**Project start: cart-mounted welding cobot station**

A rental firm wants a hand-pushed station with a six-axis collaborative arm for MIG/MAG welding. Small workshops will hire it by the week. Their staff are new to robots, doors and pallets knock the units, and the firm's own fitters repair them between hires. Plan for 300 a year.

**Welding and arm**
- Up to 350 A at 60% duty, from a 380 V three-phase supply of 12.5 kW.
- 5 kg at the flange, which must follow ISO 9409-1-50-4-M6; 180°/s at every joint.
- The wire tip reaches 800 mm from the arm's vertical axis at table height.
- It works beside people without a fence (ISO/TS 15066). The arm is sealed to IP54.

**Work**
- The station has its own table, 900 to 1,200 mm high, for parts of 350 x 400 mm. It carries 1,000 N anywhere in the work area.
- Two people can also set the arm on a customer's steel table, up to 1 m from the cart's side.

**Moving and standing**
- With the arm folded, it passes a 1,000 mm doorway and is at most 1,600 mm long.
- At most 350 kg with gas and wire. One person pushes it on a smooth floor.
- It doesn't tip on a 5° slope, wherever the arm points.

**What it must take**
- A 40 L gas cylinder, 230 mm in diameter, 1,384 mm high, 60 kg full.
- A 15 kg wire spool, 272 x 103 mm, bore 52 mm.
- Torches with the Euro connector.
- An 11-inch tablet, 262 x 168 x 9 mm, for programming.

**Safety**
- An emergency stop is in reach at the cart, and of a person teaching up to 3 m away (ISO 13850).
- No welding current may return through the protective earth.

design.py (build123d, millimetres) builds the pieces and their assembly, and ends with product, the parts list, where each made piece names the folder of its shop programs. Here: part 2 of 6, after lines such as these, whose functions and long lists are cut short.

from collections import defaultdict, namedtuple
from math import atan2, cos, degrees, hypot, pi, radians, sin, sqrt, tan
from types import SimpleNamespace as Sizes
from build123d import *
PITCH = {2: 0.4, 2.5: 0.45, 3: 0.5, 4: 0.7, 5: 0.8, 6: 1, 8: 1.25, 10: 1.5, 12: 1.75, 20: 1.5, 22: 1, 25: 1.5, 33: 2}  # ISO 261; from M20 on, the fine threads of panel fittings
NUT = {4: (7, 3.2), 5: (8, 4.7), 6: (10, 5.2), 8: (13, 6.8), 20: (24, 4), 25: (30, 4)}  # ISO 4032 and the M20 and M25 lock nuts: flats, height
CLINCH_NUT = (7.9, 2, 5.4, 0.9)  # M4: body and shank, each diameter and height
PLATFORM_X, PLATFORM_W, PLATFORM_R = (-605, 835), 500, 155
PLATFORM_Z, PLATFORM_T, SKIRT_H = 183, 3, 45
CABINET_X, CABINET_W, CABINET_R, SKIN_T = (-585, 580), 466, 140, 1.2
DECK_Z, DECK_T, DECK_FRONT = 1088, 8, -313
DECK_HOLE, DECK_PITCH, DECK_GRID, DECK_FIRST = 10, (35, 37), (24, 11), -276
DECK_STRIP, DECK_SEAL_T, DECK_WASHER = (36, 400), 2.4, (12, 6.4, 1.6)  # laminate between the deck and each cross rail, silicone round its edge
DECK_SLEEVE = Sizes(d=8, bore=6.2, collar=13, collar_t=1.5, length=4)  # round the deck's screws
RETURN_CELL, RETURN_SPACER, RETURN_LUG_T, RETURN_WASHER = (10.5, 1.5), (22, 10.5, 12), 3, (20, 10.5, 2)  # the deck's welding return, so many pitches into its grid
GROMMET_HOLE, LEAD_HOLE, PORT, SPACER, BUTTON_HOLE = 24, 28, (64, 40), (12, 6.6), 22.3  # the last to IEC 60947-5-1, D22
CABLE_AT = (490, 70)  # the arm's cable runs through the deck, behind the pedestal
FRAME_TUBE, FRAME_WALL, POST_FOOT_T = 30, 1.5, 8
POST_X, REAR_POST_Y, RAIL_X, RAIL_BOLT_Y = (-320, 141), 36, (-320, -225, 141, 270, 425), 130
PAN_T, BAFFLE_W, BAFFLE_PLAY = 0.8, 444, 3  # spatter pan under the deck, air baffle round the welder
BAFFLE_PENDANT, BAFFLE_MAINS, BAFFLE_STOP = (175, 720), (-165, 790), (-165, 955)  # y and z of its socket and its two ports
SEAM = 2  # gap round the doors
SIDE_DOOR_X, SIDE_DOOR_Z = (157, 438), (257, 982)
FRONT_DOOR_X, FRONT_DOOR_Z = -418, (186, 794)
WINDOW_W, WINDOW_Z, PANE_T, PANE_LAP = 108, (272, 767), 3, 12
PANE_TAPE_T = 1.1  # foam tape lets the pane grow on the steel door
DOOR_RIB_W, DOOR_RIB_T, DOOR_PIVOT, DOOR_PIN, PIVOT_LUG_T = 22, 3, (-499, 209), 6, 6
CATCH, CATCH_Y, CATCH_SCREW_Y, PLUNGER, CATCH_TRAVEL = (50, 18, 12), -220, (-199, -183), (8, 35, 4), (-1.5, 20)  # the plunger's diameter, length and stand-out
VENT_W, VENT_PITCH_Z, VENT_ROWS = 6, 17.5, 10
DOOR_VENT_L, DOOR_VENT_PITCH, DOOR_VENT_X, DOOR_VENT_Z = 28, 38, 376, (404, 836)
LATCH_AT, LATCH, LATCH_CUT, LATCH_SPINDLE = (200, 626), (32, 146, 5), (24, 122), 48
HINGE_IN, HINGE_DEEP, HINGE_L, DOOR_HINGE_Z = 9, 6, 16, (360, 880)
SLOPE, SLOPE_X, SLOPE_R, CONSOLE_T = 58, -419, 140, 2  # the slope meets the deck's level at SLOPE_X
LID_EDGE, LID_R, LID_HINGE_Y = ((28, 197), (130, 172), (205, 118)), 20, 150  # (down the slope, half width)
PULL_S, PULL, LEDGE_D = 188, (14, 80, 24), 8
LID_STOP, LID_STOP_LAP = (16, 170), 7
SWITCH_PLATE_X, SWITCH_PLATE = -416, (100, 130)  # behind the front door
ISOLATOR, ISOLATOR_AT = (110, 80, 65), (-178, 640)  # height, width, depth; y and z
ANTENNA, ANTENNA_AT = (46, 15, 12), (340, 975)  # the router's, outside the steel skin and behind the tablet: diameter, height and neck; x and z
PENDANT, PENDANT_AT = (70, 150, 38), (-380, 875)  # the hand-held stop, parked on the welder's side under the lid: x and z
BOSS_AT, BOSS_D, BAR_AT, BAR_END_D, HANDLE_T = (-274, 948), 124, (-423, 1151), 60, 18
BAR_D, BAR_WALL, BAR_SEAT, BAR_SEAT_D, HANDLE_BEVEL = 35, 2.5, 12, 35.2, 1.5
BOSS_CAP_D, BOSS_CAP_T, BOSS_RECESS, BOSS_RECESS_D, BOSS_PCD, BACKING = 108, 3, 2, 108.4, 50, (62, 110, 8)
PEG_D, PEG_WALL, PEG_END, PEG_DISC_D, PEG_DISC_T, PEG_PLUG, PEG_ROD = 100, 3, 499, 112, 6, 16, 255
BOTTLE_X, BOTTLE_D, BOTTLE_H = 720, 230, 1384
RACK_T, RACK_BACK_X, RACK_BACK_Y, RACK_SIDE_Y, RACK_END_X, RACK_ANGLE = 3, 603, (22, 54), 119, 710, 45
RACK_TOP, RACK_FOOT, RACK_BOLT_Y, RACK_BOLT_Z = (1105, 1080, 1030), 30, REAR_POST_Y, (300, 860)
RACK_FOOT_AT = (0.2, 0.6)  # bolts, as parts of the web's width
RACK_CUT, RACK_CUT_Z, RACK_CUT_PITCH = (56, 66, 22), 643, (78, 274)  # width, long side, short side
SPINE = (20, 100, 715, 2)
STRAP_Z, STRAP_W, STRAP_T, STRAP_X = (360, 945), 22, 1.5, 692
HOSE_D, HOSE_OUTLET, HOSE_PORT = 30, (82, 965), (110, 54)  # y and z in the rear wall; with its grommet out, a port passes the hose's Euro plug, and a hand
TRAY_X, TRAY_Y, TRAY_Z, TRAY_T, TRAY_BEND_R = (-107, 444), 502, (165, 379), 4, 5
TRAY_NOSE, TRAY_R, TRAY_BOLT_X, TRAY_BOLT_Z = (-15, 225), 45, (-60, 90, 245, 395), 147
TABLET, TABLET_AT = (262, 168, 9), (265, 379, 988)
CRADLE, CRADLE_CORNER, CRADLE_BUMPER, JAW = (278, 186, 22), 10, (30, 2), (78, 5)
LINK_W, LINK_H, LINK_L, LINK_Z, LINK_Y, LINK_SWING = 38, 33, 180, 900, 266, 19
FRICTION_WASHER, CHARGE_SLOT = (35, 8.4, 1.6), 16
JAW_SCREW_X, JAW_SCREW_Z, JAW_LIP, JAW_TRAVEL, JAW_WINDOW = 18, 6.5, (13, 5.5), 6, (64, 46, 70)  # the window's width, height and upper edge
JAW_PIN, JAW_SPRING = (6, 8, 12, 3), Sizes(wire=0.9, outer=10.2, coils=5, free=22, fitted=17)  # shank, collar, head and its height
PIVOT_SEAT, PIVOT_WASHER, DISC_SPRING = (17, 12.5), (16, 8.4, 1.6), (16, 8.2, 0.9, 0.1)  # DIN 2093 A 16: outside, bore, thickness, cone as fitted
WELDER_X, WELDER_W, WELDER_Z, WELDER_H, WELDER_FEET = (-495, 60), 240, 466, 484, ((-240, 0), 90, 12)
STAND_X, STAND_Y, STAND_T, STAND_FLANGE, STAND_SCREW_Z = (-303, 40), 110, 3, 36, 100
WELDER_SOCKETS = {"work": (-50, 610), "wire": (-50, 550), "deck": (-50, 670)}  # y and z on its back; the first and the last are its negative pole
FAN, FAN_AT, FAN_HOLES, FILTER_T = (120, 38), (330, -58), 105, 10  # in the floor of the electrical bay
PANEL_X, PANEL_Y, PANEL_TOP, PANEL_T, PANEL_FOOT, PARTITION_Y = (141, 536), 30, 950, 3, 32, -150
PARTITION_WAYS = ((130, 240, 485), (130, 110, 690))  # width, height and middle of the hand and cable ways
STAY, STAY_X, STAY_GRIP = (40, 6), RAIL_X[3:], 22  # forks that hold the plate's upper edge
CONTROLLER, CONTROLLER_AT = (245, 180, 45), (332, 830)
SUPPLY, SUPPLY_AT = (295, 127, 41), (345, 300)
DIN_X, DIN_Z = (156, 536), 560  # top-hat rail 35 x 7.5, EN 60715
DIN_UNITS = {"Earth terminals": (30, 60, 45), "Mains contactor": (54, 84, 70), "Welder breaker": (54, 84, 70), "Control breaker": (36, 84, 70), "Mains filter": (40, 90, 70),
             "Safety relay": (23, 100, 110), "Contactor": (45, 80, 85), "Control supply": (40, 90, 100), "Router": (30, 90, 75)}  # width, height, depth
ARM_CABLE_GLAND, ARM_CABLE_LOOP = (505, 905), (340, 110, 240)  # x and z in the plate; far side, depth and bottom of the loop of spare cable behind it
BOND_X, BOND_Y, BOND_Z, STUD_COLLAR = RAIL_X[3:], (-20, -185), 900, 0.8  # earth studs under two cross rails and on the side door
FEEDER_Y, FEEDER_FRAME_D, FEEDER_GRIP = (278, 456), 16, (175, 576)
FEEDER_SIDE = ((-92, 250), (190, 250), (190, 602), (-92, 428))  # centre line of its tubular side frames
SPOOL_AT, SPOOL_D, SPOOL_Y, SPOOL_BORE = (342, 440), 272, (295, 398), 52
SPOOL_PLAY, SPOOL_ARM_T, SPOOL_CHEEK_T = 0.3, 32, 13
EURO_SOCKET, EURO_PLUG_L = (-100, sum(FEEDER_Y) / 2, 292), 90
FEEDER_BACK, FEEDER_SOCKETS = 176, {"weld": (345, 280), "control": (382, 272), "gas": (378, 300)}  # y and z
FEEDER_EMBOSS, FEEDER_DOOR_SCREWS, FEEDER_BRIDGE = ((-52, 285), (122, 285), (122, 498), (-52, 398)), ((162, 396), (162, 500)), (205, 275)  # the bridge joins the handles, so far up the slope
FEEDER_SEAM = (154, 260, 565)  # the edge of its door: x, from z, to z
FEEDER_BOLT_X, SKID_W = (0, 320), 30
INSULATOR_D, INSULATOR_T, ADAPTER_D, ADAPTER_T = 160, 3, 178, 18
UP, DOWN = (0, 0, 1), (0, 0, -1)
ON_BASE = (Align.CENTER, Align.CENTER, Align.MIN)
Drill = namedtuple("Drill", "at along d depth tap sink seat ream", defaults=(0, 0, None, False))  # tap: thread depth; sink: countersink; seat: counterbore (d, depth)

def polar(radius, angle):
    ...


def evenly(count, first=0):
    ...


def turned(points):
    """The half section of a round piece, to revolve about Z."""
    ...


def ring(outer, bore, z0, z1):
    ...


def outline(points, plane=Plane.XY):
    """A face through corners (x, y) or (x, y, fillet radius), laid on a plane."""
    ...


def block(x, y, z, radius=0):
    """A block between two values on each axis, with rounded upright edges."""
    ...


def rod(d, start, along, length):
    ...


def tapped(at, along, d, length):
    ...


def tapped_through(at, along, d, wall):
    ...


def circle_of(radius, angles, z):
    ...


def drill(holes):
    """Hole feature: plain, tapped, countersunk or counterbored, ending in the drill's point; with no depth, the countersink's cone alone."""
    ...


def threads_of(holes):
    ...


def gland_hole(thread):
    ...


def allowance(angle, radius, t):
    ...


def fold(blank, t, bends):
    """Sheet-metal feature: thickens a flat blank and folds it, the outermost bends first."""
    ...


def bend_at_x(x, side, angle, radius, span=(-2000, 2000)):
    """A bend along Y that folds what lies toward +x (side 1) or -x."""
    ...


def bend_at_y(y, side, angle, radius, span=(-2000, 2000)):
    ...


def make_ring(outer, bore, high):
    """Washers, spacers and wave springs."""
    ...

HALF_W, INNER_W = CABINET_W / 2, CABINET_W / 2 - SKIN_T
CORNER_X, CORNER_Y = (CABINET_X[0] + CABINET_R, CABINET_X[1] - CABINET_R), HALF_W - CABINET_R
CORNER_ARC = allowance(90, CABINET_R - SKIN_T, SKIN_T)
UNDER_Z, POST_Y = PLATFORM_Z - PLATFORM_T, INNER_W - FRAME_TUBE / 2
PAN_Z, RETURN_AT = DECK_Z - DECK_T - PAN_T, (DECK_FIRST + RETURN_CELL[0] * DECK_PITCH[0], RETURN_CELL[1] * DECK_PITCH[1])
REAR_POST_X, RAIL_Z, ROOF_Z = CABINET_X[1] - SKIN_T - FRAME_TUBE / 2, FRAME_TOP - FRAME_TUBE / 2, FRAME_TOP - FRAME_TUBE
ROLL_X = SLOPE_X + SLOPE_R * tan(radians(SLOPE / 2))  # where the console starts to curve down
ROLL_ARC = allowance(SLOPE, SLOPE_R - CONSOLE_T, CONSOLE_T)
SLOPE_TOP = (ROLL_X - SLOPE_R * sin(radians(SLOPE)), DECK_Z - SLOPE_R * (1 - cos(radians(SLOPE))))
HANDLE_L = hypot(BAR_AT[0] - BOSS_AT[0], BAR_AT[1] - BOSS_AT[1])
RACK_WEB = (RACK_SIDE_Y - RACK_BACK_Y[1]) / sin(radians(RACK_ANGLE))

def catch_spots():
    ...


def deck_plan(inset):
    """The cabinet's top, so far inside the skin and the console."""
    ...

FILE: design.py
def make_outlet_grommet():
    """It follows the rear wall into the rounded corner."""
    (y, z), (high, wide), layers = HOSE_OUTLET, HOSE_PORT, []
    for over, outer, inner in ((5, 0, 2), (-0.5, -SKIN_T, 0), (5, -SKIN_T - 2, -SKIN_T)):
        with BuildPart() as layer:
            with BuildSketch(Plane.XY.offset(z)):
                add(deck_plan(outer))
                add(deck_plan(inner), mode=Mode.SUBTRACT)
            extrude(amount=high, both=True)
            with BuildSketch(Plane.YZ.offset(CABINET_X[1])):
                with Locations((y, z)):
                    SlotOverall(high + over, wide + over, rotation=90)
                    SlotOverall(high - 8, wide - 8, rotation=90, mode=Mode.SUBTRACT)
            extrude(amount=10, both=True, mode=Mode.INTERSECT)
        layers.append(layer.part)
    with BuildPart() as grommet:
        add(layers)
    return grommet.part


def deck_screw_spots(z):
    return [(x, s * RAIL_BOLT_Y, z) for x in RAIL_X[1:] for s in (-1, 1)]


def spatter_pan_blank():
    """It lies against the deck and shuts its holes from below: nothing falls into the cabinet, and a vacuum cleaner empties them from above."""
    with BuildSketch() as blank:
        add(deck_plan(SEAM + 3))
        with Locations(deck_screw_spots(0)):
            Circle(4, mode=Mode.SUBTRACT)
        with Locations(CABLE_AT):
            Circle(GROMMET_HOLE / 2, mode=Mode.SUBTRACT)
        with Locations(RETURN_AT):
            Circle(RETURN_SPACER[0] / 2 + 2, mode=Mode.SUBTRACT)
    return blank.sketch


def make_spatter_pan():
    with BuildPart() as pan:
        extrude(spatter_pan_blank(), PAN_T)
    return pan.part


def air_baffle_blank():
    """X runs across the cabinet. The welder draws through the low vents behind it, and blows into the front bay and out through the floor."""
    half, gap, low, top = BAFFLE_W / 2, WELDER_W / 2 + BAFFLE_PLAY, PLATFORM_Z + 1, WELDER_Z + WELDER_H + BAFFLE_PLAY
    with BuildSketch() as blank:
        add(outline([(-half, low), (-gap, low), (-gap, top, 2), (gap, top, 2), (gap, low), (half, low), (half, ROOF_Z), (-half, ROOF_Z)]))
        with Locations(BAFFLE_PENDANT):
            Circle(gland_hole(20) / 2, mode=Mode.SUBTRACT)
        with Locations(BAFFLE_MAINS, BAFFLE_STOP):
            Circle(LEAD_HOLE / 2, mode=Mode.SUBTRACT)
    return blank.sketch


def make_air_baffle():
    with BuildPart() as baffle:
        extrude(air_baffle_blank(), SKIN_T)
    return baffle.part


def plate_stay_blank():
    """A fork under a cross rail; it slips over the electrical plate as the cabinet is lowered."""
    half, slot, tip = STAY[0] / 2, PANEL_T / 2 + 0.15, PANEL_TOP - STAY_GRIP
    side = [(half, ROOF_Z), (half, tip, 4), (slot + 8, tip), (slot, tip + 10), (slot, PANEL_TOP + 3)]
    with BuildSketch() as blank:
        add(outline(side + [(-p[0], *p[1:]) for p in side[::-1]]))
    return blank.sketch


def make_plate_stay():
    with BuildPart() as stay:
        extrude(plate_stay_blank(), STAY[1])
    return stay.part


def deck_blank():
    grid = [(DECK_FIRST + i * DECK_PITCH[0], (k - DECK_GRID[1] // 2) * DECK_PITCH[1]) for i in range(DECK_GRID[0]) for k in range(DECK_GRID[1])]
    inside = lambda x, y: hypot(max(x - CORNER_X[1], 0), max(abs(y) - CORNER_Y, 0)) < CABINET_R - 27
    with BuildSketch() as blank:
        add(deck_plan(SEAM))
        with Locations([(x, y) for x, y in grid if inside(x, y) and hypot(x - CABLE_AT[0], y - CABLE_AT[1]) > GROMMET_HOLE + 4]):
            Circle(DECK_HOLE / 2, mode=Mode.SUBTRACT)
        with Locations(CABLE_AT):
            Circle(GROMMET_HOLE / 2, mode=Mode.SUBTRACT)
    return blank.sketch


def deck_holes():
    return [tapped_through(at, DOWN, 6, DECK_T) for at in deck_screw_spots(DECK_T)] + [tapped_through((*RETURN_AT, DECK_T), DOWN, 10, DECK_T)]


def make_deck():
    with BuildPart() as deck:
        extrude(deck_blank(), DECK_T)
        drill(deck_holes())
    return deck.part


def deck_strip_outline():
    with BuildSketch() as strip:
        RectangleRounded(*DECK_STRIP, 4)
    return strip.sketch


def deck_strip_holes():
    return [Drill((0, s * RAIL_BOLT_Y, INSULATOR_T), DOWN, DECK_SLEEVE.d + 0.2, INSULATOR_T + 0.5) for s in (-1, 1)]


def make_deck_insulator():
    with BuildPart() as strip:
        extrude(deck_strip_outline(), INSULATOR_T)
        drill(deck_strip_holes())
    return strip.part


def make_deck_seal():
    """It keeps spatter out of the gap that parts the deck from the earthed skin; drawn free, it is squeezed by a sixth."""
    with BuildPart() as seal:
        with BuildSketch():
            add(deck_plan(SEAM - DECK_SEAL_T))
            add(deck_plan(SEAM), mode=Mode.SUBTRACT)
        extrude(amount=DECK_T)
    return seal.part


def lid_outline(gap):
    (s0, w0), (s1, w1), (s2, w2) = LID_EDGE
    with BuildSketch() as lid:
        with BuildLine():
            for side in (-1, 1):
                ThreePointArc((s0 + gap, side * (w0 - gap)), (s1, side * (w1 - gap)), (s2 - gap, side * (w2 - gap / 2)))
            Line((s0 + gap, gap - w0), (s0 + gap, w0 - gap))
            Line((s2 - gap, gap / 2 - w2), (s2 - gap, w2 - gap / 2))
        make_face()
        fillet(lid.vertices().group_by(Axis.X)[-1], LID_R - gap)
        fillet(lid.vertices().group_by(Axis.X)[0], 2)
    return lid.sketch


def console_sheet():
    """X runs down the slope from the end of the curve; the cabinet's round corners cut the slope in ellipses."""
    radius, run = CABINET_R - SKIN_T - 0.5, cos(radians(SLOPE))
    centre, top = (SLOPE_TOP[0] - CORNER_X[0]) / run, -ROLL_ARC - (DECK_FRONT - ROLL_X)
    half = CORNER_Y + sqrt(radius**2 - (centre * run) ** 2)
    with BuildSketch() as blank:
        with Locations((centre, -CORNER_Y), (centre, CORNER_Y)):
            Ellipse(radius / run, radius)
        with Locations((centre, 0)):
            Rectangle(2 * radius / run, 2 * CORNER_Y)
        Rectangle(CABINET_W, CABINET_W, align=(Align.MIN, Align.CENTER), mode=Mode.INTERSECT)
        Rectangle(-top, 2 * half, align=(Align.MAX, Align.CENTER))
        add(lid_outline(0), mode=Mode.SUBTRACT)
    return blank.sketch, CONSOLE_T, [bend_at_x(-ROLL_ARC / 2, -1, -SLOPE, SLOPE_R - CONSOLE_T)]


def make_console():
    with BuildPart() as console:
        fold(*console_sheet())
    return console.part


def make_weld_stud(length):
    with BuildPart() as stud:
        revolve(turned([(0, 0), (6.4, 0), (6.4, STUD_COLLAR), (5, STUD_COLLAR), (5, length, 0.5), (0, length)]))
    return stud.part


def make_ledge():
    with BuildPart() as ledge:
        Cylinder(LEDGE_D / 2, 2 * CORNER_Y - 20)
    return ledge.part


def lid_stop_blank():
    with BuildSketch() as blank:
        RectangleRounded(*LID_STOP, 3)
    return blank.sketch


def make_lid_stop():
    with BuildPart() as strip:
        extrude(lid_stop_blank(), CONSOLE_T)
    return strip.part


def make_lid():
    with BuildPart() as lid:
        extrude(lid_outline(SEAM), CONSOLE_T, dir=UP)
    return lid.part

def make_lid_pull():
    deep, wide, high = PULL
    with BuildPart() as pull:
        extrude(outline([(-deep / 2, 0), (deep / 2, 0), (deep / 2, 3), (-1, 4, 2), (-1, high - 5, 3), (deep / 2 + 2, high - 4), (deep / 2 + 2, high, 1.5), (-deep / 2, high, 5)], Plane.XZ), wide / 2, both=True)
    return pull.part


def make_hinge_leaf(jamb=HINGE_DEEP):
    """The fixed half of a concealed hinge. Z is the pin, +X points to the jamb, +Y out of the cabinet."""
    with BuildPart() as leaf:
        extrude(outline([(-4, 4, 3), (-4, -16, 3), (17, -16, 3), (17, HINGE_DEEP - 3), (HINGE_IN + 2, HINGE_DEEP - 3), (13, HINGE_DEEP - 6), (13, -12), (4, -12), (4, 4, 3)]), -HINGE_L)
        add(block((HINGE_IN + 2, 19), (HINGE_DEEP - 3, jamb), (-2 * HINGE_L, HINGE_L)))
        revolve(turned([(0, 0), (4, 0), (4, HINGE_L + 0.2), (7, HINGE_L + 0.2), (7, HINGE_L + 1.5), (0, HINGE_L + 1.5)]))
    return leaf.part


def make_hinge_knuckle():
    with BuildPart() as knuckle:
        extrude(outline([(4, HINGE_DEEP), (-30, HINGE_DEEP), (-30, HINGE_DEEP - 3), (-8, HINGE_DEEP - 3), (-4, -4, 2), (4, -4, 3)], Plane.XY.offset(0.05)), HINGE_L)
        add(rod(4.06, (0, 0, 0), UP, 2 * HINGE_L), mode=Mode.SUBTRACT)
    return knuckle.part


def side_door_blank():
    with BuildSketch() as blank:
        with Locations((sum(SIDE_DOOR_X) / 2, sum(SIDE_DOOR_Z) / 2)):
            RectangleRounded(SIDE_DOOR_X[1] - SIDE_DOOR_X[0] - 2 * SEAM, SIDE_DOOR_Z[1] - SIDE_DOOR_Z[0] - 2 * SEAM, 1.5)
        with Locations([(DOOR_VENT_X, z) for z in DOOR_VENT_Z]), GridLocations(DOOR_VENT_PITCH, VENT_PITCH_Z, 2, VENT_ROWS):
            SlotOverall(DOOR_VENT_L, VENT_W, mode=Mode.SUBTRACT)
        with Locations(LATCH_AT):
            RectangleRounded(*LATCH_CUT, 3, mode=Mode.SUBTRACT)
    return blank.sketch


def make_side_door():
    with BuildPart() as door:
        extrude(side_door_blank(), SKIN_T)
    return door.part


def door_stiffener_blank():
    with BuildSketch() as blank:
        add(outline([(0, 0), (SIDE_DOOR_Z[1] - SIDE_DOOR_Z[0] - 60, 0), (SIDE_DOOR_Z[1] - SIDE_DOOR_Z[0] - 70, 15, 3), (10, 15, 3)]))
    return blank.sketch


def make_door_stiffener():
    with BuildPart() as rib:
        extrude(door_stiffener_blank(), DOOR_RIB_T)
    return rib.part


def make_latch():
    wide, tall, high = LATCH
    with BuildPart() as latch:
        with BuildSketch():
            SlotOverall(tall, wide, rotation=90)
        extrude(amount=high)
        chamfer(latch.edges().group_by(Axis.Z)[-1], 1.5)
        with BuildSketch(Plane.XY.offset(high)):  # seam round the flush handle and its button
            SlotOverall(tall - 18, wide - 11, rotation=90)
            SlotOverall(tall - 20, wide - 13, rotation=90, mode=Mode.SUBTRACT)
            with Locations((0, -36)):
                Rectangle(wide - 12, 1)
        extrude(amount=-1.5, mode=Mode.SUBTRACT)
        with BuildSketch():
            RectangleRounded(LATCH_CUT[0] - 0.2, LATCH_CUT[1] - 0.2, 3)
        extrude(amount=-20)
        extrude(outline([(-LATCH_CUT[0] / 2 - 0.5, -SKIN_T), (-LATCH_CUT[0] / 2 + 0.5, -8), (LATCH_CUT[0] / 2 - 0.5, -8), (LATCH_CUT[0] / 2 + 0.5, -SKIN_T)], Plane.XZ), 30, both=True)  # spring barbs
        add(rod(10.1, (0, LATCH_SPINDLE, -4), DOWN, 16), mode=Mode.SUBTRACT)
    return latch.part


CAM_Z = -SKIN_T - FRAME_TUBE - DOOR_RIB_T  # the cam swings in behind the post


def latch_spindle_holes():
    return [tapped((0, 0, CAM_Z + 0.3), UP, 4, 11)]


def make_latch_spindle():
    with BuildPart() as spindle:
        add(rod(10, (0, 0, CAM_Z + DOOR_RIB_T), UP, SKIN_T + FRAME_TUBE - 4.05))
        add(block((-3, 3), (-3, 3), (CAM_Z + 0.3, CAM_Z + DOOR_RIB_T), 0.5))
        drill(latch_spindle_holes())
    return spindle.part


def latch_cam_blank():
    with BuildSketch() as blank:
        add(outline([(POST_X[1] - LATCH_AT[0], -10, 9), (10, -10, 6), (10, 10, 6), (POST_X[1] - LATCH_AT[0], 10, 9)]))
        RectangleRounded(6.2, 6.2, 0.5, mode=Mode.SUBTRACT)
    return blank.sketch


def make_latch_cam():
    with BuildPart() as cam:
        extrude(latch_cam_blank(), DOOR_RIB_T)
    return cam.part


def front_door_sheet():
    """X runs across the front."""
    half = CORNER_Y + CORNER_ARC + FRONT_DOOR_X - SEAM - CORNER_X[0]
    with BuildSketch() as blank:
        add(outline([(-half, FRONT_DOOR_Z[0]), (half, FRONT_DOOR_Z[0]), (half, FRONT_DOOR_Z[1] - SEAM), (-half, FRONT_DOOR_Z[1] - SEAM)]))
        with Locations((0, sum(WINDOW_Z) / 2)):
            SlotOverall(WINDOW_Z[1] - WINDOW_Z[0], WINDOW_W, rotation=90, mode=Mode.SUBTRACT)
    return blank.sketch, SKIN_T, [bend_at_x(s * (CORNER_Y + CORNER_ARC / 2), s, 90, CABINET_R - SKIN_T) for s in (-1, 1)]


def make_front_door():
    with BuildPart() as door:
        fold(*front_door_sheet())
    return door.part


def pane_blank():
    with BuildSketch() as blank:
        SlotOverall(WINDOW_Z[1] - WINDOW_Z[0] + 2 * PANE_LAP, WINDOW_W + 2 * PANE_LAP, rotation=90)
    return blank.sketch


def make_pane():
    with BuildPart() as pane:
        extrude(pane_blank(), PANE_T)
    return pane.part


def make_pane_tape():
    with BuildPart() as tape:
        with BuildSketch():
            add(pane_blank())
            SlotOverall(WINDOW_Z[1] - WINDOW_Z[0], WINDOW_W, rotation=90, mode=Mode.SUBTRACT)
        extrude(amount=PANE_TAPE_T)
    return tape.part


def nose_plan(inset, end):
    """The front of the cabinet's plan, so far inside the skin."""
    x, y, r = CABINET_X[0] + SKIN_T + inset, INNER_W - inset, CABINET_R - SKIN_T - inset
    return outline([(end, y), (x, y, r), (x, -y, r), (end, -y)])


def door_rib_blank():
    with BuildSketch() as blank:
        add(nose_plan(0.1, FRONT_DOOR_X - SEAM))
        add(nose_plan(DOOR_RIB_W, FRONT_DOOR_X), mode=Mode.SUBTRACT)
        with Locations(DOOR_PIVOT):
            Circle(DOOR_PIN / 2 + 0.12, mode=Mode.SUBTRACT)
    return blank.sketch


def make_door_rib():
    with BuildPart() as rib:
        extrude(door_rib_blank(), DOOR_RIB_T)
    return rib.part


def pivot_lug_blank():
    with BuildSketch() as blank:
        with Locations(DOOR_PIVOT):
            Circle(24)
        add(nose_plan(0.1, FRONT_DOOR_X), mode=Mode.INTERSECT)
    return blank.sketch


def pivot_lug_holes():
    return [tapped_through((*DOOR_PIVOT, PIVOT_LUG_T), DOWN, 5, PIVOT_LUG_T)]


def make_pivot_lug():
    with BuildPart() as lug:
        extrude(pivot_lug_blank(), PIVOT_LUG_T)
        drill(pivot_lug_holes())
    return lug.part


def make_shoulder_screw():
    with BuildPart() as screw:  # ISO 7379, 6 x 10
        revolve(turned([(0, -9.5), (5, -9.5, 0.5), (5, 0), (DOOR_PIN, 0), (DOOR_PIN, 10), (10, 10), (10, 14.5, 0.4), (0, 14.5)]))
        with BuildSketch(Plane.XY.offset(14.5)):
            RegularPolygon(1.5, 6, major_radius=False)
        extrude(amount=-2.5, mode=Mode.SUBTRACT)
    return screw.part


def catch_holes():
    return [Drill((x - FRONT_DOOR_X + SEAM, y - CATCH_Y, CATCH[2]), DOWN, 4.5, CATCH[2]) for x, y in catch_spots()]


def make_door_catch():
    """A push on the door frees the plunger, which throws the door's edge out far enough to be gripped. X runs aft from the door's rib."""
    (long, wide, high), (d, length, out) = CATCH, PLUNGER
    with BuildPart() as catch:
        add(block((out, out + long), (-wide / 2, wide / 2), (0, high)))
        add(block((out, out + 12), (0, CATCH_SCREW_Y[1] - CATCH_Y + 6), (0, high)))
        add(rod(d + 0.1, (0, 0, high / 2), (1, 0, 0), length - CATCH_TRAVEL[0]), mode=Mode.SUBTRACT)
        drill(catch_holes())
    return catch.part


def make_catch_plunger():
    with BuildPart() as plunger:
        add(rod(PLUNGER[0], (0, 0, CATCH[2] / 2), (1, 0, 0), PLUNGER[1]))
    return plunger.part


def switch_plate_blank():
    """X runs inward from the door-side skin."""
    wide, half = SWITCH_PLATE[0], SWITCH_PLATE[1] / 2
    with BuildSketch() as blank:
        add(outline([(0, -half), (wide, -half, 6), (wide, half, 6), (0, half)]))
        with Locations((ISOLATOR_AT[0] + INNER_W, 0)):
            Circle(BUTTON_HOLE / 2, mode=Mode.SUBTRACT)
    return blank.sketch


def make_switch_plate():
    with BuildPart() as plate:
        extrude(switch_plate_blank(), DOOR_RIB_T)
    return plate.part


# ---------------------------------------------------------------- handle, peg, rack, tray and tablet holder


def handle_arm_outline():
    lean = 90 - degrees(atan2((BOSS_D - BAR_END_D) / 2, sqrt(HANDLE_L**2 - ((BOSS_D - BAR_END_D) / 2) ** 2)))
    (x0, y0), (x1, y1) = polar(BOSS_D / 2, lean), polar(BAR_END_D / 2, lean)
    with BuildSketch() as arm:
        with BuildLine():
            ThreePointArc((x0, y0), (-BOSS_D / 2, 0), (x0, -y0))
            Line((x0, -y0), (HANDLE_L + x1, -y1))
            ThreePointArc((HANDLE_L + x1, -y1), (HANDLE_L + BAR_END_D / 2, 0), (HANDLE_L + x1, y1))
            Line((HANDLE_L + x1, y1), (x0, y0))
        make_face()
    return arm.sketch


def handle_frame(side):
    return Plane((BOSS_AT[0], side * HALF_W, BOSS_AT[1]), x_dir=(BAR_AT[0] - BOSS_AT[0], 0, BAR_AT[1] - BOSS_AT[1]), z_dir=(0, side, 0)).location


def handle_arm_holes():
    """Four screws, and the thread for the peg's tie rod."""
    floor = HANDLE_T - BOSS_RECESS
    return [Drill(at, DOWN, 6.6, floor + 1, seat=(11, 6.5)) for at in circle_of(BOSS_PCD / 2, evenly(4), floor)] + [tapped_through((0, 0, floor), DOWN, 10, floor)]


def make_handle_arm():
    with BuildPart() as arm:
        extrude(handle_arm_outline(), HANDLE_T, dir=UP)
        chamfer(arm.edges().group_by(Axis.Z)[-1], HANDLE_BEVEL)
        add(rod(BOSS_RECESS_D, (0, 0, HANDLE_T), DOWN, BOSS_RECESS), mode=Mode.SUBTRACT)
        add(rod(BAR_SEAT_D, (HANDLE_L, 0, 0), UP, BAR_SEAT), mode=Mode.SUBTRACT)
        drill(handle_arm_holes())
    return arm.part


def make_handle_bar():
    with BuildPart() as bar:
        revolve(ring(BAR_D, BAR_D - 2 * BAR_WALL, -HALF_W - BAR_SEAT, HALF_W + BAR_SEAT))
    return bar.part


def make_boss_cap():
    with BuildPart() as cap:
        Cylinder(BOSS_CAP_D / 2, BOSS_CAP_T, align=ON_BASE)
    return cap.part


def make_peg():
    with BuildPart() as peg:
        revolve(ring(PEG_D, PEG_D - 2 * PEG_WALL, 0, PEG_END - PEG_DISC_T - HALF_W - HANDLE_T + BOSS_RECESS))
    return peg.part


def peg_disc_section():
    plug = PEG_D - 2 * PEG_WALL - 0.4
    return [(0, -PEG_PLUG), (plug, -PEG_PLUG, 1), (plug, 0), (PEG_DISC_D, 0), (PEG_DISC_D, PEG_DISC_T, 1), (0, PEG_DISC_T)]


def peg_disc_holes():
    return [Drill((0, 0, -PEG_PLUG), UP, 10, 17.5, tap=15)]


def make_peg_disc():
    with BuildPart() as disc:
        revolve(turned(peg_disc_section()))
        drill(peg_disc_holes())
    return disc.part


def rack_sheet(side):
    """The lattice web with its back flange, strap flange and foot."""
    t, setback = RACK_T, RACK_T * tan(radians(RACK_ANGLE / 2))
    arc, foot_arc = allowance(RACK_ANGLE, t, t), allowance(90, t, t)
    back = lambda y: 2 * setback - arc - (RACK_BACK_Y[1] - y)
    flange = lambda x: RACK_WEB - 2 * setback + arc + x - RACK_BACK_X - RACK_WEB * cos(radians(RACK_ANGLE))
    x0, x1, knee = back(RACK_BACK_Y[0]), flange(RACK_END_X), PLATFORM_Z + 2 * t
    toe, low, (tab, high, tip) = knee - foot_arc - RACK_FOOT + 2 * t, knee + t, RACK_TOP
    wide, long, short = (v / 2 for v in RACK_CUT)
    with BuildSketch() as blank:
        add(outline([(x0, low), (6, low), (6, toe, 4), (RACK_WEB - 6, toe, 4), (RACK_WEB - 6, low), (x1, low), (x1, tip - 4, 14), (RACK_WEB + 4, tip + 12), (RACK_WEB - 3, tip + 12), (3, high), (-4, high), (-4, tab, 2), (x0, tab, 2)]))
        for k in range(9):
            z, (a, b) = RACK_CUT_Z + (k // 3 - 1) * RACK_CUT_PITCH[1] + (k % 3 - 1) * RACK_CUT_PITCH[0], (short, long) if k % 2 else (long, short)
            add(Pos(RACK_WEB / 2, z) * outline([(-wide, -a, 3), (wide, -b, 3), (wide, b, 3), (-wide, a, 3)]), mode=Mode.SUBTRACT)
        with Locations([(back(RACK_BOLT_Y), z) for z in RACK_BOLT_Z] + [(RACK_WEB * f, toe + 10) for f in RACK_FOOT_AT]):
            Circle(3.5, mode=Mode.SUBTRACT)
        with Locations([(flange(STRAP_X), z) for z in STRAP_Z]):
            Rectangle(4, STRAP_W + 1, mode=Mode.SUBTRACT)
    return blank.sketch, t, [bend_at_y(knee - foot_arc / 2, -1, -90 * side, t, (4, RACK_WEB - 4)), bend_at_x(setback - arc / 2, -1, RACK_ANGLE * side, t), bend_at_x(RACK_WEB - setback + arc / 2, 1, RACK_ANGLE * side, t)]


def make_rack_upright(side):
    with BuildPart() as upright:
        fold(*rack_sheet(side))
    return upright.part


def make_strap():
    """Each end passes through the slot of an upright and closes in a loop round its edge."""
    r, face, slot, edge = BOTTLE_D / 2, RACK_SIDE_Y + RACK_T, STRAP_X + 2 - BOTTLE_X, RACK_END_X - BOTTLE_X
    with BuildPart() as strap:
        with BuildSketch():
            Circle(r + STRAP_T)
            Circle(r, mode=Mode.SUBTRACT)
            Rectangle(BOTTLE_D, 2 * BOTTLE_D, align=(Align.MAX, Align.CENTER), mode=Mode.SUBTRACT)
            leg = [(0, r), (0, r + STRAP_T), (edge + STRAP_T, r + STRAP_T), (edge + STRAP_T, face + STRAP_T), (slot - STRAP_T, face + STRAP_T), (slot - STRAP_T, r)]
            eye = [(slot, r + STRAP_T), (edge, r + STRAP_T), (edge, face), (slot, face)]
            for corners, mode in ((leg, Mode.ADD), (eye, Mode.SUBTRACT)):
                add([outline([(x, s * y) for x, y in corners]) for s in (-1, 1)], mode=mode)
        extrude(amount=STRAP_W / 2, both=True)
        add(block((r + 0.5, r + 9), (-18, 18), (-STRAP_W / 2 - 3, STRAP_W / 2 + 3), 3))  # cam buckle
    return strap.part


def make_cylinder_pad():
    with BuildPart() as pad:
        Box(40, 40, BOTTLE_X - BOTTLE_D / 2 - CABINET_X[1] - SPINE[0], align=ON_BASE)
    return pad.part


def make_gas_cylinder():
    r, neck = BOTTLE_D / 2, BOTTLE_H - 42
    with BuildPart() as bottle:
        revolve(outline([(0, 0), (r, 0, 10), (r, neck - 178, 110), (30, neck - 78, 70), (25, neck), (0, neck)], Plane.XZ))
    return bottle.part


def make_cylinder_cap():
    with BuildPart() as cap:
        with BuildSketch(Plane.XY.offset(BOTTLE_H)):
            RegularPolygon(42, 6, rotation=8)
        extrude(amount=-42)
        chamfer(cap.edges().group_by(Axis.Z)[-1], 2)
    return cap.part


def tray_sheet():
    """The floor lies as in the cart; the outer wall folds up and the bolting flange down."""
    t, r, arc = TRAY_T, TRAY_BEND_R, allowance(90, TRAY_BEND_R, TRAY_T)
    inner, outer = PLATFORM_W / 2 + t + r, TRAY_Y - t - r
    wall = lambda z: outer + arc + z - TRAY_Z[0] - t - r
    flange = lambda z: inner - arc - (TRAY_Z[0] - r - z)
    low = flange(UNDER_Z - SKIRT_H)
    with BuildSketch() as blank:
        add(outline([(TRAY_X[0], low, 4), (TRAY_X[1], low, 4), (TRAY_X[1], wall(TRAY_Z[1]), TRAY_R), (TRAY_NOSE[0], wall(TRAY_Z[1]), TRAY_R), (TRAY_X[0], wall(TRAY_NOSE[1]), TRAY_R)]))
        with Locations([(x, flange(TRAY_BOLT_Z)) for x in TRAY_BOLT_X] + [h.at[:2] for h in feeder_holes()]):
            Circle(4.5, mode=Mode.SUBTRACT)
    return blank.sketch, t, [bend_at_y(inner - arc / 2, -1, -90, r), bend_at_y(outer + arc / 2, 1, 90, r)]


def make_tray():
    with BuildPart() as tray:
        fold(*tray_sheet())
    return tray.part


def tablet_bracket_outline():
    wall, half = HALF_W - LINK_Y, LINK_W / 2
    return outline([(-40, wall), (40, wall), (40, wall + 12, 3), (half, wall + 12, 7), (half, half, half - 1), (-half, half, half - 1), (-half, wall + 12, 7), (-40, wall + 12, 3)])


def tablet_bracket_holes():
    return [Drill((0, 0, LINK_H), DOWN, 8.4, LINK_H + 1, seat=PIVOT_SEAT)] + [Drill((x, HALF_W - LINK_Y, z), (0, 1, 0), 6, 9.9, tap=8.4) for x in (-30, 30) for z in (8, LINK_H - 8)]


def make_tablet_bracket():
    with BuildPart() as bracket:
        extrude(tablet_bracket_outline(), LINK_H)
        drill(tablet_bracket_holes())
    return bracket.part


def tablet_link_outline():
    with BuildSketch() as link:
        with Locations((LINK_L / 2, 0)):
            SlotCenterToCenter(LINK_L, LINK_W)
    return link.sketch


def tablet_link_holes(upper):
    if upper:
        return [Drill((0, 0, LINK_H), DOWN, 8.4, LINK_H + 1, seat=PIVOT_SEAT), Drill((LINK_L, 0, 0), UP, 8.4, LINK_H + 1, seat=PIVOT_SEAT)]
    return [tapped((x, 0, LINK_H), DOWN, 8, 18) for x in (0, LINK_L)]


def make_tablet_link(upper):
    with BuildPart() as link:
        extrude(tablet_link_outline(), LINK_H)
        drill(tablet_link_holes(upper))
    return link.part


def make_disc_spring():
    """Its cone is 0.35 high when free; as fitted it gives 970 N."""
    outer, bore, t, cone = DISC_SPRING
    with BuildPart() as disc:
        revolve(turned([(outer, 0), (outer, t), (bore, cone + t), (bore, cone)]))
    return disc.part


def tablet_head_reach():
    return TABLET_AT[1] - CRADLE[2] - LINK_Y - LINK_L * sin(radians(LINK_SWING))


def tablet_head_outline():
    wall, half = tablet_head_reach(), LINK_W / 2
    return outline([(-half, wall), (-half, -half, half - 1), (half, -half, half - 1), (half, wall)])


def tablet_head_holes():
    return [tapped((0, 0, 0), UP, 8, 18)] + [tapped((x, tablet_head_reach(), LINK_H / 2), (0, -1, 0), 5, 12) for x in (-11, 11)]


def make_tablet_head():
    with BuildPart() as head:
        extrude(tablet_head_outline(), LINK_H)
        drill(tablet_head_holes())
    return head.part


def cradle_holes():
    """Z looks out of the screen, from the cradle's back."""
    x, y = LINK_L * (1 - cos(radians(LINK_SWING))), LINK_Z + 2.5 * LINK_H + 2 * FRICTION_WASHER[2] - TABLET_AT[2]
    floor = CRADLE[2] - TABLET[2]
    return [Drill((x + h.at[0], y, floor), DOWN, 5.5, floor + 1, seat=(10, 6)) for h in tablet_head_holes()[1:]]


def jaw_holes():
    return [Drill((s * JAW_SCREW_X, CRADLE[1] / 2 + JAW[1], JAW_SCREW_Z), (0, -1, 0), 4.5, JAW[1] + 1, sink=9.2) for s in (-1, 1)]


def cradle_jaw_holes():
    """Threads for the lower jaw, and guides for the pins of the upper one."""
    edge, spots = CRADLE[1] / 2, [h.at[0] for h in jaw_holes()]
    return [tapped((x, -edge, JAW_SCREW_Z), (0, 1, 0), 4, 9) for x in spots] + [Drill((x, edge, JAW_SCREW_Z), (0, -1, 0), JAW_PIN[0], edge - JAW_WINDOW[2] + 2, ream=True) for x in spots]


def cradle_outlines():
    """The rim with its corner bumpers, the tablet's pocket, and the three windows behind it."""
    with BuildSketch() as rim:
        (x, y), (long, out) = (CRADLE[0] / 2, CRADLE[1] / 2), CRADLE_BUMPER
        corner = [(x, y - long - 6, 10), (x + out, y - long), (x + out, y + out - CRADLE_CORNER), (x + out - CRADLE_CORNER, y + out), (x - long, y + out), (x - long - 6, y, 10)]
        add(outline([(a * p[0], b * p[1], *p[2:]) for a, b in ((1, 1), (-1, 1), (-1, -1), (1, -1)) for p in corner[:: a * b]]))
    with BuildSketch() as pocket:
        RectangleRounded(TABLET[0] + 0.6, TABLET[1] + 0.6, 9)
    with BuildSketch() as windows:
        with GridLocations(160, 0, 2, 1):
            RectangleRounded(80, 140, 12)
        with Locations((0, JAW_WINDOW[2] - JAW_WINDOW[1] / 2)):
            RectangleRounded(*JAW_WINDOW[:2], 9)
    return rim.sketch, pocket.sketch, windows.sketch


def make_cradle():
    rim, pocket, windows = cradle_outlines()
    with BuildPart() as cradle:
        extrude(rim, CRADLE[2])
        extrude(Pos(0, 0, CRADLE[2]) * pocket, -TABLET[2], mode=Mode.SUBTRACT)
        extrude(windows, CRADLE[2], mode=Mode.SUBTRACT)
        add(block((-CRADLE[0], 0), (-CHARGE_SLOT / 2, CHARGE_SLOT / 2), (CRADLE[2] - TABLET[2], CRADLE[2])), mode=Mode.SUBTRACT)  # way for the USB-C charging plug
        drill(cradle_holes() + cradle_jaw_holes())
    return cradle.part


def make_cradle_jaw():
    """The tablet's edge lifts the upper jaw by the slope of its lip."""
    edge, (wide, t), (lip, high), face = CRADLE[1] / 2, JAW, JAW_LIP, CRADLE[2] + 0.2
    with BuildPart() as jaw:
        extrude(outline([(edge, 0), (edge + t, 0), (edge + t, face + high, 3), (edge - lip + high - 1, face + high), (edge - lip, face + 1), (edge - lip, face), (edge, face)], Plane.YZ), wide / 2, both=True)
        drill(jaw_holes())
    return jaw.part


JAW_PIN_L = CRADLE[1] / 2 - JAW_WINDOW[2] + JAW_SPRING.fitted


def jaw_pin_section():
    """Its head carries the spring, and its collar ends the jaw's travel."""
    (shank, collar, head, high), stop = JAW_PIN, JAW_SPRING.fitted - JAW_TRAVEL
    return [(0, -high), (head, -high), (head, 0), (collar, 0), (collar, stop), (shank - 0.06, stop), (shank - 0.06, JAW_PIN_L, 0.3), (0, JAW_PIN_L)]


def jaw_pin_holes():
    return [tapped((0, 0, JAW_PIN_L), DOWN, 4, 9)]


def make_jaw_pin():
    with BuildPart() as pin:
        revolve(turned(jaw_pin_section()))
        drill(jaw_pin_holes())
    return pin.part


def make_jaw_spring():
    return make_ring(JAW_SPRING.outer, JAW_SPRING.outer - 2 * JAW_SPRING.wire, JAW_SPRING.fitted)


def make_tablet():
    with BuildPart() as tablet:
        with BuildSketch():
            RectangleRounded(*TABLET[:2], 9)
        extrude(amount=TABLET[2])
    return tablet.part


# ---------------------------------------------------------------- equipment


def welder_holes():
    return [tapped((x, s * WELDER_FEET[1], 0), UP, 6, 12) for x in WELDER_FEET[0] for s in (-1, 1)]


def stand_foot_spots():
    return [h.at[:2] for h in welder_holes()]


def stand_cheek_sheet():
    """A channel with its front end closed; turned over, it serves on the other side. X runs aft from its front face."""
    t, arc, lip = STAND_T, allowance(90, STAND_T, STAND_T), STAND_FLANGE - 2 * STAND_T
    half, end, inset = (WELDER_Z - PLATFORM_Z) / 2 - 2 * t, STAND_X[1] - STAND_X[0], arc + STAND_Y - WELDER_FEET[1] - 2 * t
    side = [(end, half + arc + lip, 4), (3 * t, half + arc + lip, 4), (3 * t, half - t), (2 * t - arc - lip, half - t, 4)]
    with BuildSketch() as blank:
        add(outline(side + [(p[0], -p[1], *p[2:]) for p in side[::-1]]))
        with Locations([(x - STAND_X[0], s * (half + inset)) for x in WELDER_FEET[0] for s in (-1, 1)]):
            Circle(3.5, mode=Mode.SUBTRACT)
        with Locations([(2 * t - inset, s * STAND_SCREW_Z) for s in (-1, 1)]):
            Circle(CLINCH_NUT[2] / 2, mode=Mode.SUBTRACT)
    return blank.sketch, t, [bend_at_y(s * (half + arc / 2), s, 90, t, (2.5 * t, end + t)) for s in (-1, 1)] + [bend_at_x(2 * t - arc / 2, -1, 90, t, (-half, half))]


def make_stand_cheek():
    with BuildPart() as cheek:
        fold(*stand_cheek_sheet())
    return cheek.part


def stand_front_spots():
    return [(a * WELDER_FEET[1], b * STAND_SCREW_Z) for a in (-1, 1) for b in (-1, 1)]


def stand_front_blank():
    """It braces the cheeks, and shuts the air baffle's opening under the welder."""
    with BuildSketch() as blank:
        RectangleRounded(WELDER_W, WELDER_Z - PLATFORM_Z - 2, 3)
        with Locations(stand_front_spots()):
            Circle(2.5, mode=Mode.SUBTRACT)
    return blank.sketch


def make_stand_front():
    with BuildPart() as plate:
        extrude(stand_front_blank(), STAND_T)
    return plate.part


def twist_lock_socket(at):
    """For a 13 mm pin, IEC 60974-12; it looks aft."""
    add(rod(32, at, (1, 0, 0), 8))
    add(rod(13, Vector(at) + (8, 0, 0), (-1, 0, 0), 25), mode=Mode.SUBTRACT)


def make_welder():
    (x0, x1), foot = WELDER_X, WELDER_FEET[2]
    panel = Plane((x0 + 25, 0, WELDER_H - 60), x_dir=(0, -1, 0), z_dir=(-12, 0, 5))
    with BuildPart() as welder:
        extrude(outline([(x0, foot, 8), (x1, foot, 8), (x1, WELDER_H, 12), (x0 + 50, WELDER_H, 8), (x0, WELDER_H - 120, 8)], Plane.XZ), WELDER_W / 2, both=True)
        add([block((x0 + 20, x1 - 20), (s * WELDER_FEET[1] - 15, s * WELDER_FEET[1] + 15), (0, foot), 6) for s in (-1, 1)])  # skids
        with BuildSketch(panel):  # control panel
            RectangleRounded(WELDER_W - 30, 100, 6)
        extrude(amount=-5, mode=Mode.SUBTRACT)
        with BuildSketch(panel.offset(-5)):
            with Locations((-45, -15), (45, -15)):
                Circle(14)
        extrude(amount=16)
        for x, z in ((x0, 150), (x1 - 4, 350)):  # air leaves at the front and enters at the back
            with BuildSketch(Plane.YZ.offset(x)):
                with Locations((0, z)), GridLocations(16, 0, 12, 1):
                    Rectangle(8, 180)
            extrude(amount=4, mode=Mode.SUBTRACT)
        for y, z in WELDER_SOCKETS.values():
            twist_lock_socket((x1, y, z - WELDER_Z))
        drill(welder_holes())
    return welder.part


def make_twist_lock_plug():
    """Z points out of the socket; the cable leaves along X."""
    with BuildPart() as plug:
        revolve(turned([(0, -24), (13, -24, 1), (13, 0), (28, 0), (28, 40, 3), (0, 40)]))
        add(rod(22, (0, 0, 25), (1, 0, 0), 45))
    return plug.part


def fan_holes():
    return [tapped((a * FAN_HOLES / 2, b * FAN_HOLES / 2, 0), UP, 4, 10) for a in (-1, 1) for b in (-1, 1)]


def make_fan():
    with BuildPart() as fan:
        with BuildSketch():
            RectangleRounded(FAN[0], FAN[0], 6)
            Circle(FAN[0] / 2 - 3, mode=Mode.SUBTRACT)
            Circle(24)
            with PolarLocations(FAN[0] / 3, 7):
                Rectangle(FAN[0] / 3 - 2, 5)
        extrude(amount=FAN[1])
        drill(fan_holes())
    return fan.part


def fan_filter_holes():
    return [Drill((*h.at[:2], -PLATFORM_T - FILTER_T), UP, 4.5, FILTER_T) for h in fan_holes()]


def make_fan_filter():
    """A grille that holds a washable mat."""
    with BuildPart() as grille:
        with BuildSketch(Plane.XY.offset(-PLATFORM_T)):
            RectangleRounded(FAN[0], FAN[0], 6)
            with GridLocations(0, 10, 1, 9):
                Rectangle(FAN[0] - 26, 8, mode=Mode.SUBTRACT)
        extrude(amount=-FILTER_T)
        drill(fan_filter_holes())
    return grille.part

def panel_foot_spots():
    return [(x, PANEL_Y + PANEL_FOOT - 10) for x in (PANEL_X[0] + 90, sum(PANEL_X) / 2, PANEL_X[1] - 30)]


def box_holes(size):
    return [Drill((a * (size[0] / 2 + 8), b * (size[1] / 2 - 15), 2), DOWN, 4.5, 2) for a in (-1, 1) for b in (-1, 1)]


def din_rail_holes():
    return [Drill((x, 0, 1), DOWN, 4.5, 1) for x in (DIN_X[0] + 20, sum(DIN_X) / 2, DIN_X[1] - 20)]


def panel_nut_spots():
    spots = [(at[0] + h.at[0], at[1] + h.at[1]) for size, at in ((CONTROLLER, CONTROLLER_AT), (SUPPLY, SUPPLY_AT)) for h in box_holes(size)]
    return spots + [(h.at[0], DIN_Z) for h in din_rail_holes()]


def panel_sheet():
    """The electrical plate; its front edge folds into the partition, its foot to the back."""
    t, arc = PANEL_T, allowance(90, PANEL_T, PANEL_T)
    edge, knee = PANEL_X[0] + 2 * t, PLATFORM_Z + 2 * t
    end, toe = edge - arc - (PANEL_Y - t - PARTITION_Y), knee - arc - PANEL_FOOT + 2 * t
    with BuildSketch() as blank:
        add(outline([(end, knee + t, 4), (edge + 6, knee + t), (edge + 6, toe, 4), (PANEL_X[1], toe, 4), (PANEL_X[1], PANEL_TOP, 8), (end, PANEL_TOP, 8)]))
        with Locations([(x, toe + 10) for x, _ in panel_foot_spots()]):
            Circle(3.5, mode=Mode.SUBTRACT)
        with Locations(panel_nut_spots()):
            Circle(CLINCH_NUT[2] / 2, mode=Mode.SUBTRACT)
        with Locations(ARM_CABLE_GLAND):
            Circle(gland_hole(20) / 2, mode=Mode.SUBTRACT)
        for wide, high, z in PARTITION_WAYS:
            with Locations((end + 24 + wide / 2, z)):
                RectangleRounded(wide, high, 20, mode=Mode.SUBTRACT)
    return blank.sketch, t, [bend_at_y(knee - arc / 2, -1, -90, t, (edge + 3, PANEL_X[1] + 3)), bend_at_x(edge - arc / 2, -1, 90, t)]


def make_electrical_plate():
    with BuildPart() as plate:
        fold(*panel_sheet())
    return plate.part


def make_flanged_box(size):
    """The controller and the 48 V supply."""
    with BuildPart() as unit:
        Box(*size, align=ON_BASE)
        Box(size[0] + 30, size[1], 2, align=ON_BASE)
        with BuildSketch(Plane.XY.offset(size[2])):
            with GridLocations(12, 0, 14, 1):
                Rectangle(5, size[1] - 50)
        extrude(amount=-2, mode=Mode.SUBTRACT)
        drill(box_holes(size))
    return unit.part


def make_din_rail():
    half = [(13.5, 0), (13.5, 6.5), (17.5, 6.5), (17.5, 7.5), (12.5, 7.5), (12.5, 1)]
    with BuildPart() as rail:
        extrude(outline(half + [(-y, z) for y, z in half[::-1]], Plane.YZ.offset(DIN_X[0])), DIN_X[1] - DIN_X[0])
        drill(din_rail_holes())
    return rail.part


def make_din_unit(name):
    wide, high, deep = DIN_UNITS[name]
    half = [(17.55, 7.5), (17.55, 6.45), (17, 6.45), (18.5, 3), (high / 2, 3), (high / 2, deep - 18), (22.5, deep - 18), (22.5, deep)]
    with BuildPart() as unit:
        extrude(outline(half + [(-y, z) for y, z in half[::-1]], Plane.YZ), wide / 2, both=True)
        if name in ("Welder breaker", "Control breaker"):
            add(block((4 - wide / 2, wide / 2 - 4), (2, 10), (deep, deep + 9)))  # toggle
    return unit.part


def make_panel_button(head):
    with BuildPart() as button:
        revolve(turned([(0, -45), (20, -45), (20, -14), (22, -14), (22, 0), (29, 0), (29, 8), (20, 8), (20, head / 2), (head, head / 2), (head, 0.75 * head, 0.08 * head), (0, 0.75 * head)]))
    return button.part


def make_charging_socket():
    with BuildPart() as socket:
        revolve(turned([(0, -35), (20, -35), (20, -14), (22, -14), (22, 0), (29, 0), (29, 3, 1), (0, 3)]))
        with BuildSketch(Plane.XY.offset(3)):
            SlotOverall(8.4, 2.6)  # USB-C
        extrude(amount=-7, mode=Mode.SUBTRACT)
    return socket.part


def make_antenna():
    """A flat plastic dome on a threaded neck, which its lead leaves by."""
    d, high, neck = ANTENNA
    with BuildPart() as antenna:
        revolve(outline([(0, 0), (d / 2, 0), (d / 2, high, 8), (0, high)], Plane.XZ))
        revolve(turned([(0, -neck), (20, -neck, 1), (20, 0), (0, 0)]))
    return antenna.part


def make_isolator():
    """Its shut box hangs on the switch plate by a threaded neck."""
    with BuildPart() as isolator:
        with BuildSketch():
            RectangleRounded(*ISOLATOR[:2], 6)
        extrude(amount=-ISOLATOR[2])
        add(rod(22, (0, 0, 0), UP, DOOR_RIB_T + 8))
    return isolator.part


def make_isolator_handle():
    with BuildPart() as handle:
        revolve(turned([(22, 0), (56, 0), (56, 12, 2), (0, 12), (0, 9), (22, 9)]))
        add(block((-25, 25), (-6, 6), (12, 32), 5))
    return handle.part


def make_bulkhead(thread, bore):
    """A cable gland."""
    with BuildPart() as gland:
        revolve(turned([(bore, -9), (thread, -9, 1), (thread, 0), (thread + 2, 0), (thread + 2, 22, 2), (bore, 22)]))
        with BuildSketch():
            RegularPolygon(NUT[thread][0] / 2, 6, major_radius=False)
            Circle(thread / 2, mode=Mode.SUBTRACT)
        extrude(amount=6)
    return gland.part


def make_clamp_gland(thread, bore):
    """A gland whose cap carries a two-screw yoke that takes the cable's pull."""
    with BuildPart() as gland:
        add(make_bulkhead(thread, bore))
        add(block((-thread / 2 - 4, thread / 2 + 4), (-bore / 2 - 2, bore / 2 + 2), (22, 30), 2))
        add(rod(bore, (0, 0, 22), UP, 8), mode=Mode.SUBTRACT)
    return gland.part


def make_gas_union():
    """Outside, an elbow with a G1/4 nipple to EN 560 along X, for the regulator's hose; inside, a push-in end."""
    with BuildPart() as union:
        revolve(turned([(0, -20), (14, -20, 1), (14, -9), (20, -9, 1), (20, 0), (16, 0), (16, 24, 1), (0, 24)]))
        with BuildSketch():
            RegularPolygon(NUT[20][0] / 2, 6, major_radius=False)
        extrude(amount=6)
        add(rod(13.2, (0, 0, 16), (1, 0, 0), 28))
        add([rod(6, (0, 0, -20), UP, 39), rod(4.5, (0, 0, 16), (1, 0, 0), 28)], mode=Mode.SUBTRACT)
    return union.part


def make_pendant_socket():
    with BuildPart() as socket:
        revolve(turned([(0, -12), (20, -12, 1), (20, 0), (24, 0), (24, 4), (12, 4), (12, 13, 0.5), (0, 13)]))
    return socket.part


def make_pendant():
    """Z looks out of its face, from its magnetic back."""
    wide, tall, deep = PENDANT
    with BuildPart() as pendant:
        with BuildSketch():
            RectangleRounded(wide, tall, 16)
        extrude(amount=deep)
        fillet(pendant.edges().group_by(Axis.Z)[-1], 5)
        add(Pos(0, tall / 4, deep) * Solid.revolve(turned([(0, 0), (24, 0), (24, 12), (40, 12), (40, 22, 3), (0, 22)]), 360, Axis.Z))  # stop
        add(block((-14, 14), (-tall / 3, 0), (deep, deep + 6), 6))  # enabling switch
        add(rod(14, (0, -tall / 2, deep / 2), (0, -1, 0), 20))  # cord grip
    return pendant.part


def skid_spots():
    return FEEDER_Y[0] + 10 + SKID_W / 2, FEEDER_Y[1] - 10 - SKID_W / 2


def feeder_holes():
    return [tapped((x, y, TRAY_Z[0] + TRAY_T), UP, 8, 15) for x in FEEDER_BOLT_X for y in skid_spots()]


def spindle_holes():
    return [Drill((SPOOL_AT[0], SPOOL_Y[0] - SPOOL_PLAY, SPOOL_AT[1]), (0, -1, 0), 12, SPOOL_CHEEK_T + 1, tap=SPOOL_CHEEK_T)]


def feeder_threads():
    euro = {"male": True, "d": 33, "pitch": PITCH[33], "from": list(EURO_SOCKET), "to": [EURO_SOCKET[0] - 12, *EURO_SOCKET[1:]]}
    return threads_of(feeder_holes() + spindle_holes()) + [euro]


def make_feeder():
    (y0, y1), (a, b, c, d), floor = FEEDER_Y, FEEDER_SIDE, TRAY_Z[0] + TRAY_T
    mid, rise = (y0 + y1) / 2, Vector(c[0] - d[0], 0, c[1] - d[1]).normalized()
    panel = Plane(Vector(d[0], mid, d[1] - 14), x_dir=rise, z_dir=(-rise.Z, 0, rise.X))
    crest = panel.from_local_coords((235, 0, 0))
    with BuildPart() as feeder:
        extrude(outline([(a[0], a[1] - 4, 20), (FEEDER_BACK, b[1] - 4), (FEEDER_BACK, crest.Z - 40), (crest.X, crest.Z, 20), (d[0], d[1] - 14, 12)], Plane.XZ.offset(-y0 - 3)), y0 - y1 + 6)
        for y in FEEDER_Y:  # tubular side frames, which are its handles
            path = outline([(*p, 28) for p in FEEDER_SIDE], Plane.XZ.offset(-y)).outer_wire()
            sweep(Face(Wire.make_circle(FEEDER_FRAME_D / 2, Plane(path @ 0, z_dir=path % 0))), path)
        add(rod(FEEDER_FRAME_D - 2, (FEEDER_GRIP[0], y0, FEEDER_GRIP[1]), (0, 1, 0), y1 - y0))  # carrying bar
        extrude(outline([(*p, 28) for p in FEEDER_SIDE], Plane.XZ.offset(-y1 + 4)), -6)  # door of the feed rolls
        extrude(outline([(*p, 14) for p in FEEDER_EMBOSS], Plane.XZ.offset(-y1 - 2)), 2, mode=Mode.SUBTRACT)
        add([rod(7, (x, y1, z), (0, 1, 0), 4) for x, z in FEEDER_DOOR_SCREWS])
        add(block((FEEDER_SEAM[0], FEEDER_SEAM[0] + 1.5), (y1 + 1, y1 + 3), FEEDER_SEAM[1:]), mode=Mode.SUBTRACT)
        with BuildSketch(panel.offset(12)):
            with Locations((sum(FEEDER_BRIDGE) / 2, 0)):
                Rectangle(FEEDER_BRIDGE[1] - FEEDER_BRIDGE[0], y1 - y0)
        extrude(amount=3)
        add(block((a[0] - 1, a[0] + 6), (y0 + 16, mid - 36), (322, 395)), mode=Mode.SUBTRACT)  # bay of the service socket
        for y in skid_spots():
            add(block((a[0] + 40, SPOOL_AT[0] + 40), (y - SKID_W / 2, y + SKID_W / 2), (floor, a[1]), 6))
        extrude(outline([(b[0] - 20, a[1] - 2), (SPOOL_AT[0] + 38, a[1] - 2), (SPOOL_AT[0] + 38, SPOOL_AT[1] + 48, 25), (b[0] - 20, SPOOL_AT[1] + 40)], Plane.XZ.offset(-SPOOL_Y[1] - SPOOL_PLAY)), -SPOOL_ARM_T)  # spool arm
        cheek = [(SPOOL_AT[0] - 30, a[1] - 2), (SPOOL_AT[0] + 30, a[1] - 2), (SPOOL_AT[0] + 30, SPOOL_AT[1] + 34, 25), (SPOOL_AT[0] - 30, SPOOL_AT[1] + 34, 25)]
        extrude(outline(cheek, Plane.XZ.offset(SPOOL_PLAY - SPOOL_Y[0])), SPOOL_CHEEK_T)  # it takes the spindle's far end
        with BuildSketch(Plane.XZ.offset(-SPOOL_Y[1] - SPOOL_ARM_T)):  # guard of the spindle's knob, door hinge and cable clamps
            with Locations(SPOOL_AT):
                RectangleRounded(72, 80, 14)
                RectangleRounded(56, 58, 8, mode=Mode.SUBTRACT)
            with Locations((SPOOL_AT[0] - 92, SPOOL_AT[1] + 12)):
                Rectangle(64, 30)
            with Locations((SPOOL_AT[0] - 10, SPOOL_AT[1] - 85)), GridLocations(40, 0, 2, 1):
                SlotOverall(50, 16, rotation=90)
        extrude(amount=-14)
        add(rod(24, (SPOOL_AT[0] - 55, SPOOL_Y[1] + SPOOL_ARM_T + 6, SPOOL_AT[1] - 12), UP, 42))  # the hinge's knuckle
        add(rod(SPOOL_BORE, (SPOOL_AT[0], SPOOL_Y[1], SPOOL_AT[1]), (0, 1, 0), SPOOL_ARM_T + 1), mode=Mode.SUBTRACT)
        with BuildSketch(panel):  # displays
            with Locations((180, -28), (180, 28)):
                Rectangle(26, 44)
        extrude(amount=-3, mode=Mode.SUBTRACT)
        with BuildSketch(panel):  # keys
            with Locations((75, 0)), GridLocations(26, 36, 3, 3):
                Circle(6)
        extrude(amount=2)
        with BuildSketch(panel):  # knobs
            with Locations((145, -28), (145, 28), (35, -60)):
                Circle(13)
        extrude(amount=16)
        add(rod(33, EURO_SOCKET, (-1, 0, 0), 12))
        for y, z, outer, bore in ((*EURO_SOCKET[1:], 46, 26), (mid + 50, 292, 22, 14), (mid - 56, 358, 30, 16), (mid - 60, 292, 14, 8)):  # Euro torch socket and service sockets
            add(rod(outer, (a[0] + 8, y, z), (-1, 0, 0), 16))
            add(rod(bore, (a[0] - 20, y, z), (1, 0, 0), 19), mode=Mode.SUBTRACT)
        twist_lock_socket((FEEDER_BACK, *FEEDER_SOCKETS["weld"]))
        add([rod(d, (FEEDER_BACK, *FEEDER_SOCKETS[name]), (1, 0, 0), 8) for name, d in (("control", 18), ("gas", 14))])
        drill(feeder_holes() + spindle_holes())
    return feeder.part


def make_spool_spindle():
    """Unscrewed, it draws out away from the cabinet, and the spool lifts out upward. Z runs outward from the feeder's cheek."""
    end = SPOOL_Y[1] - SPOOL_Y[0] + 2 * SPOOL_PLAY + SPOOL_ARM_T
    with BuildPart() as spindle:
        revolve(turned([(0, 1 - SPOOL_CHEEK_T), (12, 1 - SPOOL_CHEEK_T, 1), (12, 0), (SPOOL_BORE - 0.3, 0, 3), (SPOOL_BORE - 0.3, end), (18, end), (18, end + 14, 1), (0, end + 14)]))
        with BuildSketch(Plane.XY.offset(end + 14)):
            RegularPolygon(4, 6, major_radius=False)
        extrude(amount=-8, mode=Mode.SUBTRACT)
    return spindle.part


def make_torch_plug():
    """Euro connector, M33 x 2, with its union nut and kink sleeve"""
    with BuildPart() as plug:
        revolve(turned([(33, 0), (48, 0, 1), (48, 24, 2), (40, 24), (40, 55), (HOSE_D + 3, EURO_PLUG_L), (0, EURO_PLUG_L), (0, 13), (33, 13)]))
    return plug.part


def make_spool():
    wide = SPOOL_Y[1] - SPOOL_Y[0]
    with BuildPart() as spool:
        revolve(turned([(SPOOL_BORE, 0), (SPOOL_D, 0), (SPOOL_D, 5), (SPOOL_D - 24, 5), (SPOOL_D - 24, wide - 5), (SPOOL_D, wide - 5), (SPOOL_D, wide), (SPOOL_BORE, wide)]))
    return spool.part


def coil_points(c):
    """A lead wound in oval turns, which hang from the origin; Y runs along the peg."""
    points = []
    for k in range(round(c.turns * 20) + 1):
        turn = k / 20 - 0.45
        wide, high = c.half_w + c.wander * sin(2.4 * turn), c.half_h + c.wander * cos(2.9 * turn)
        out = c.flare * max(0, k / 10 - 2 * c.turns + 1) ** 2
        points.append((wide * sin(2 * pi * turn), (c.d + 0.6) * k / 20 + out, c.d / 2 - high * (1 - cos(2 * pi * turn))))
    return points
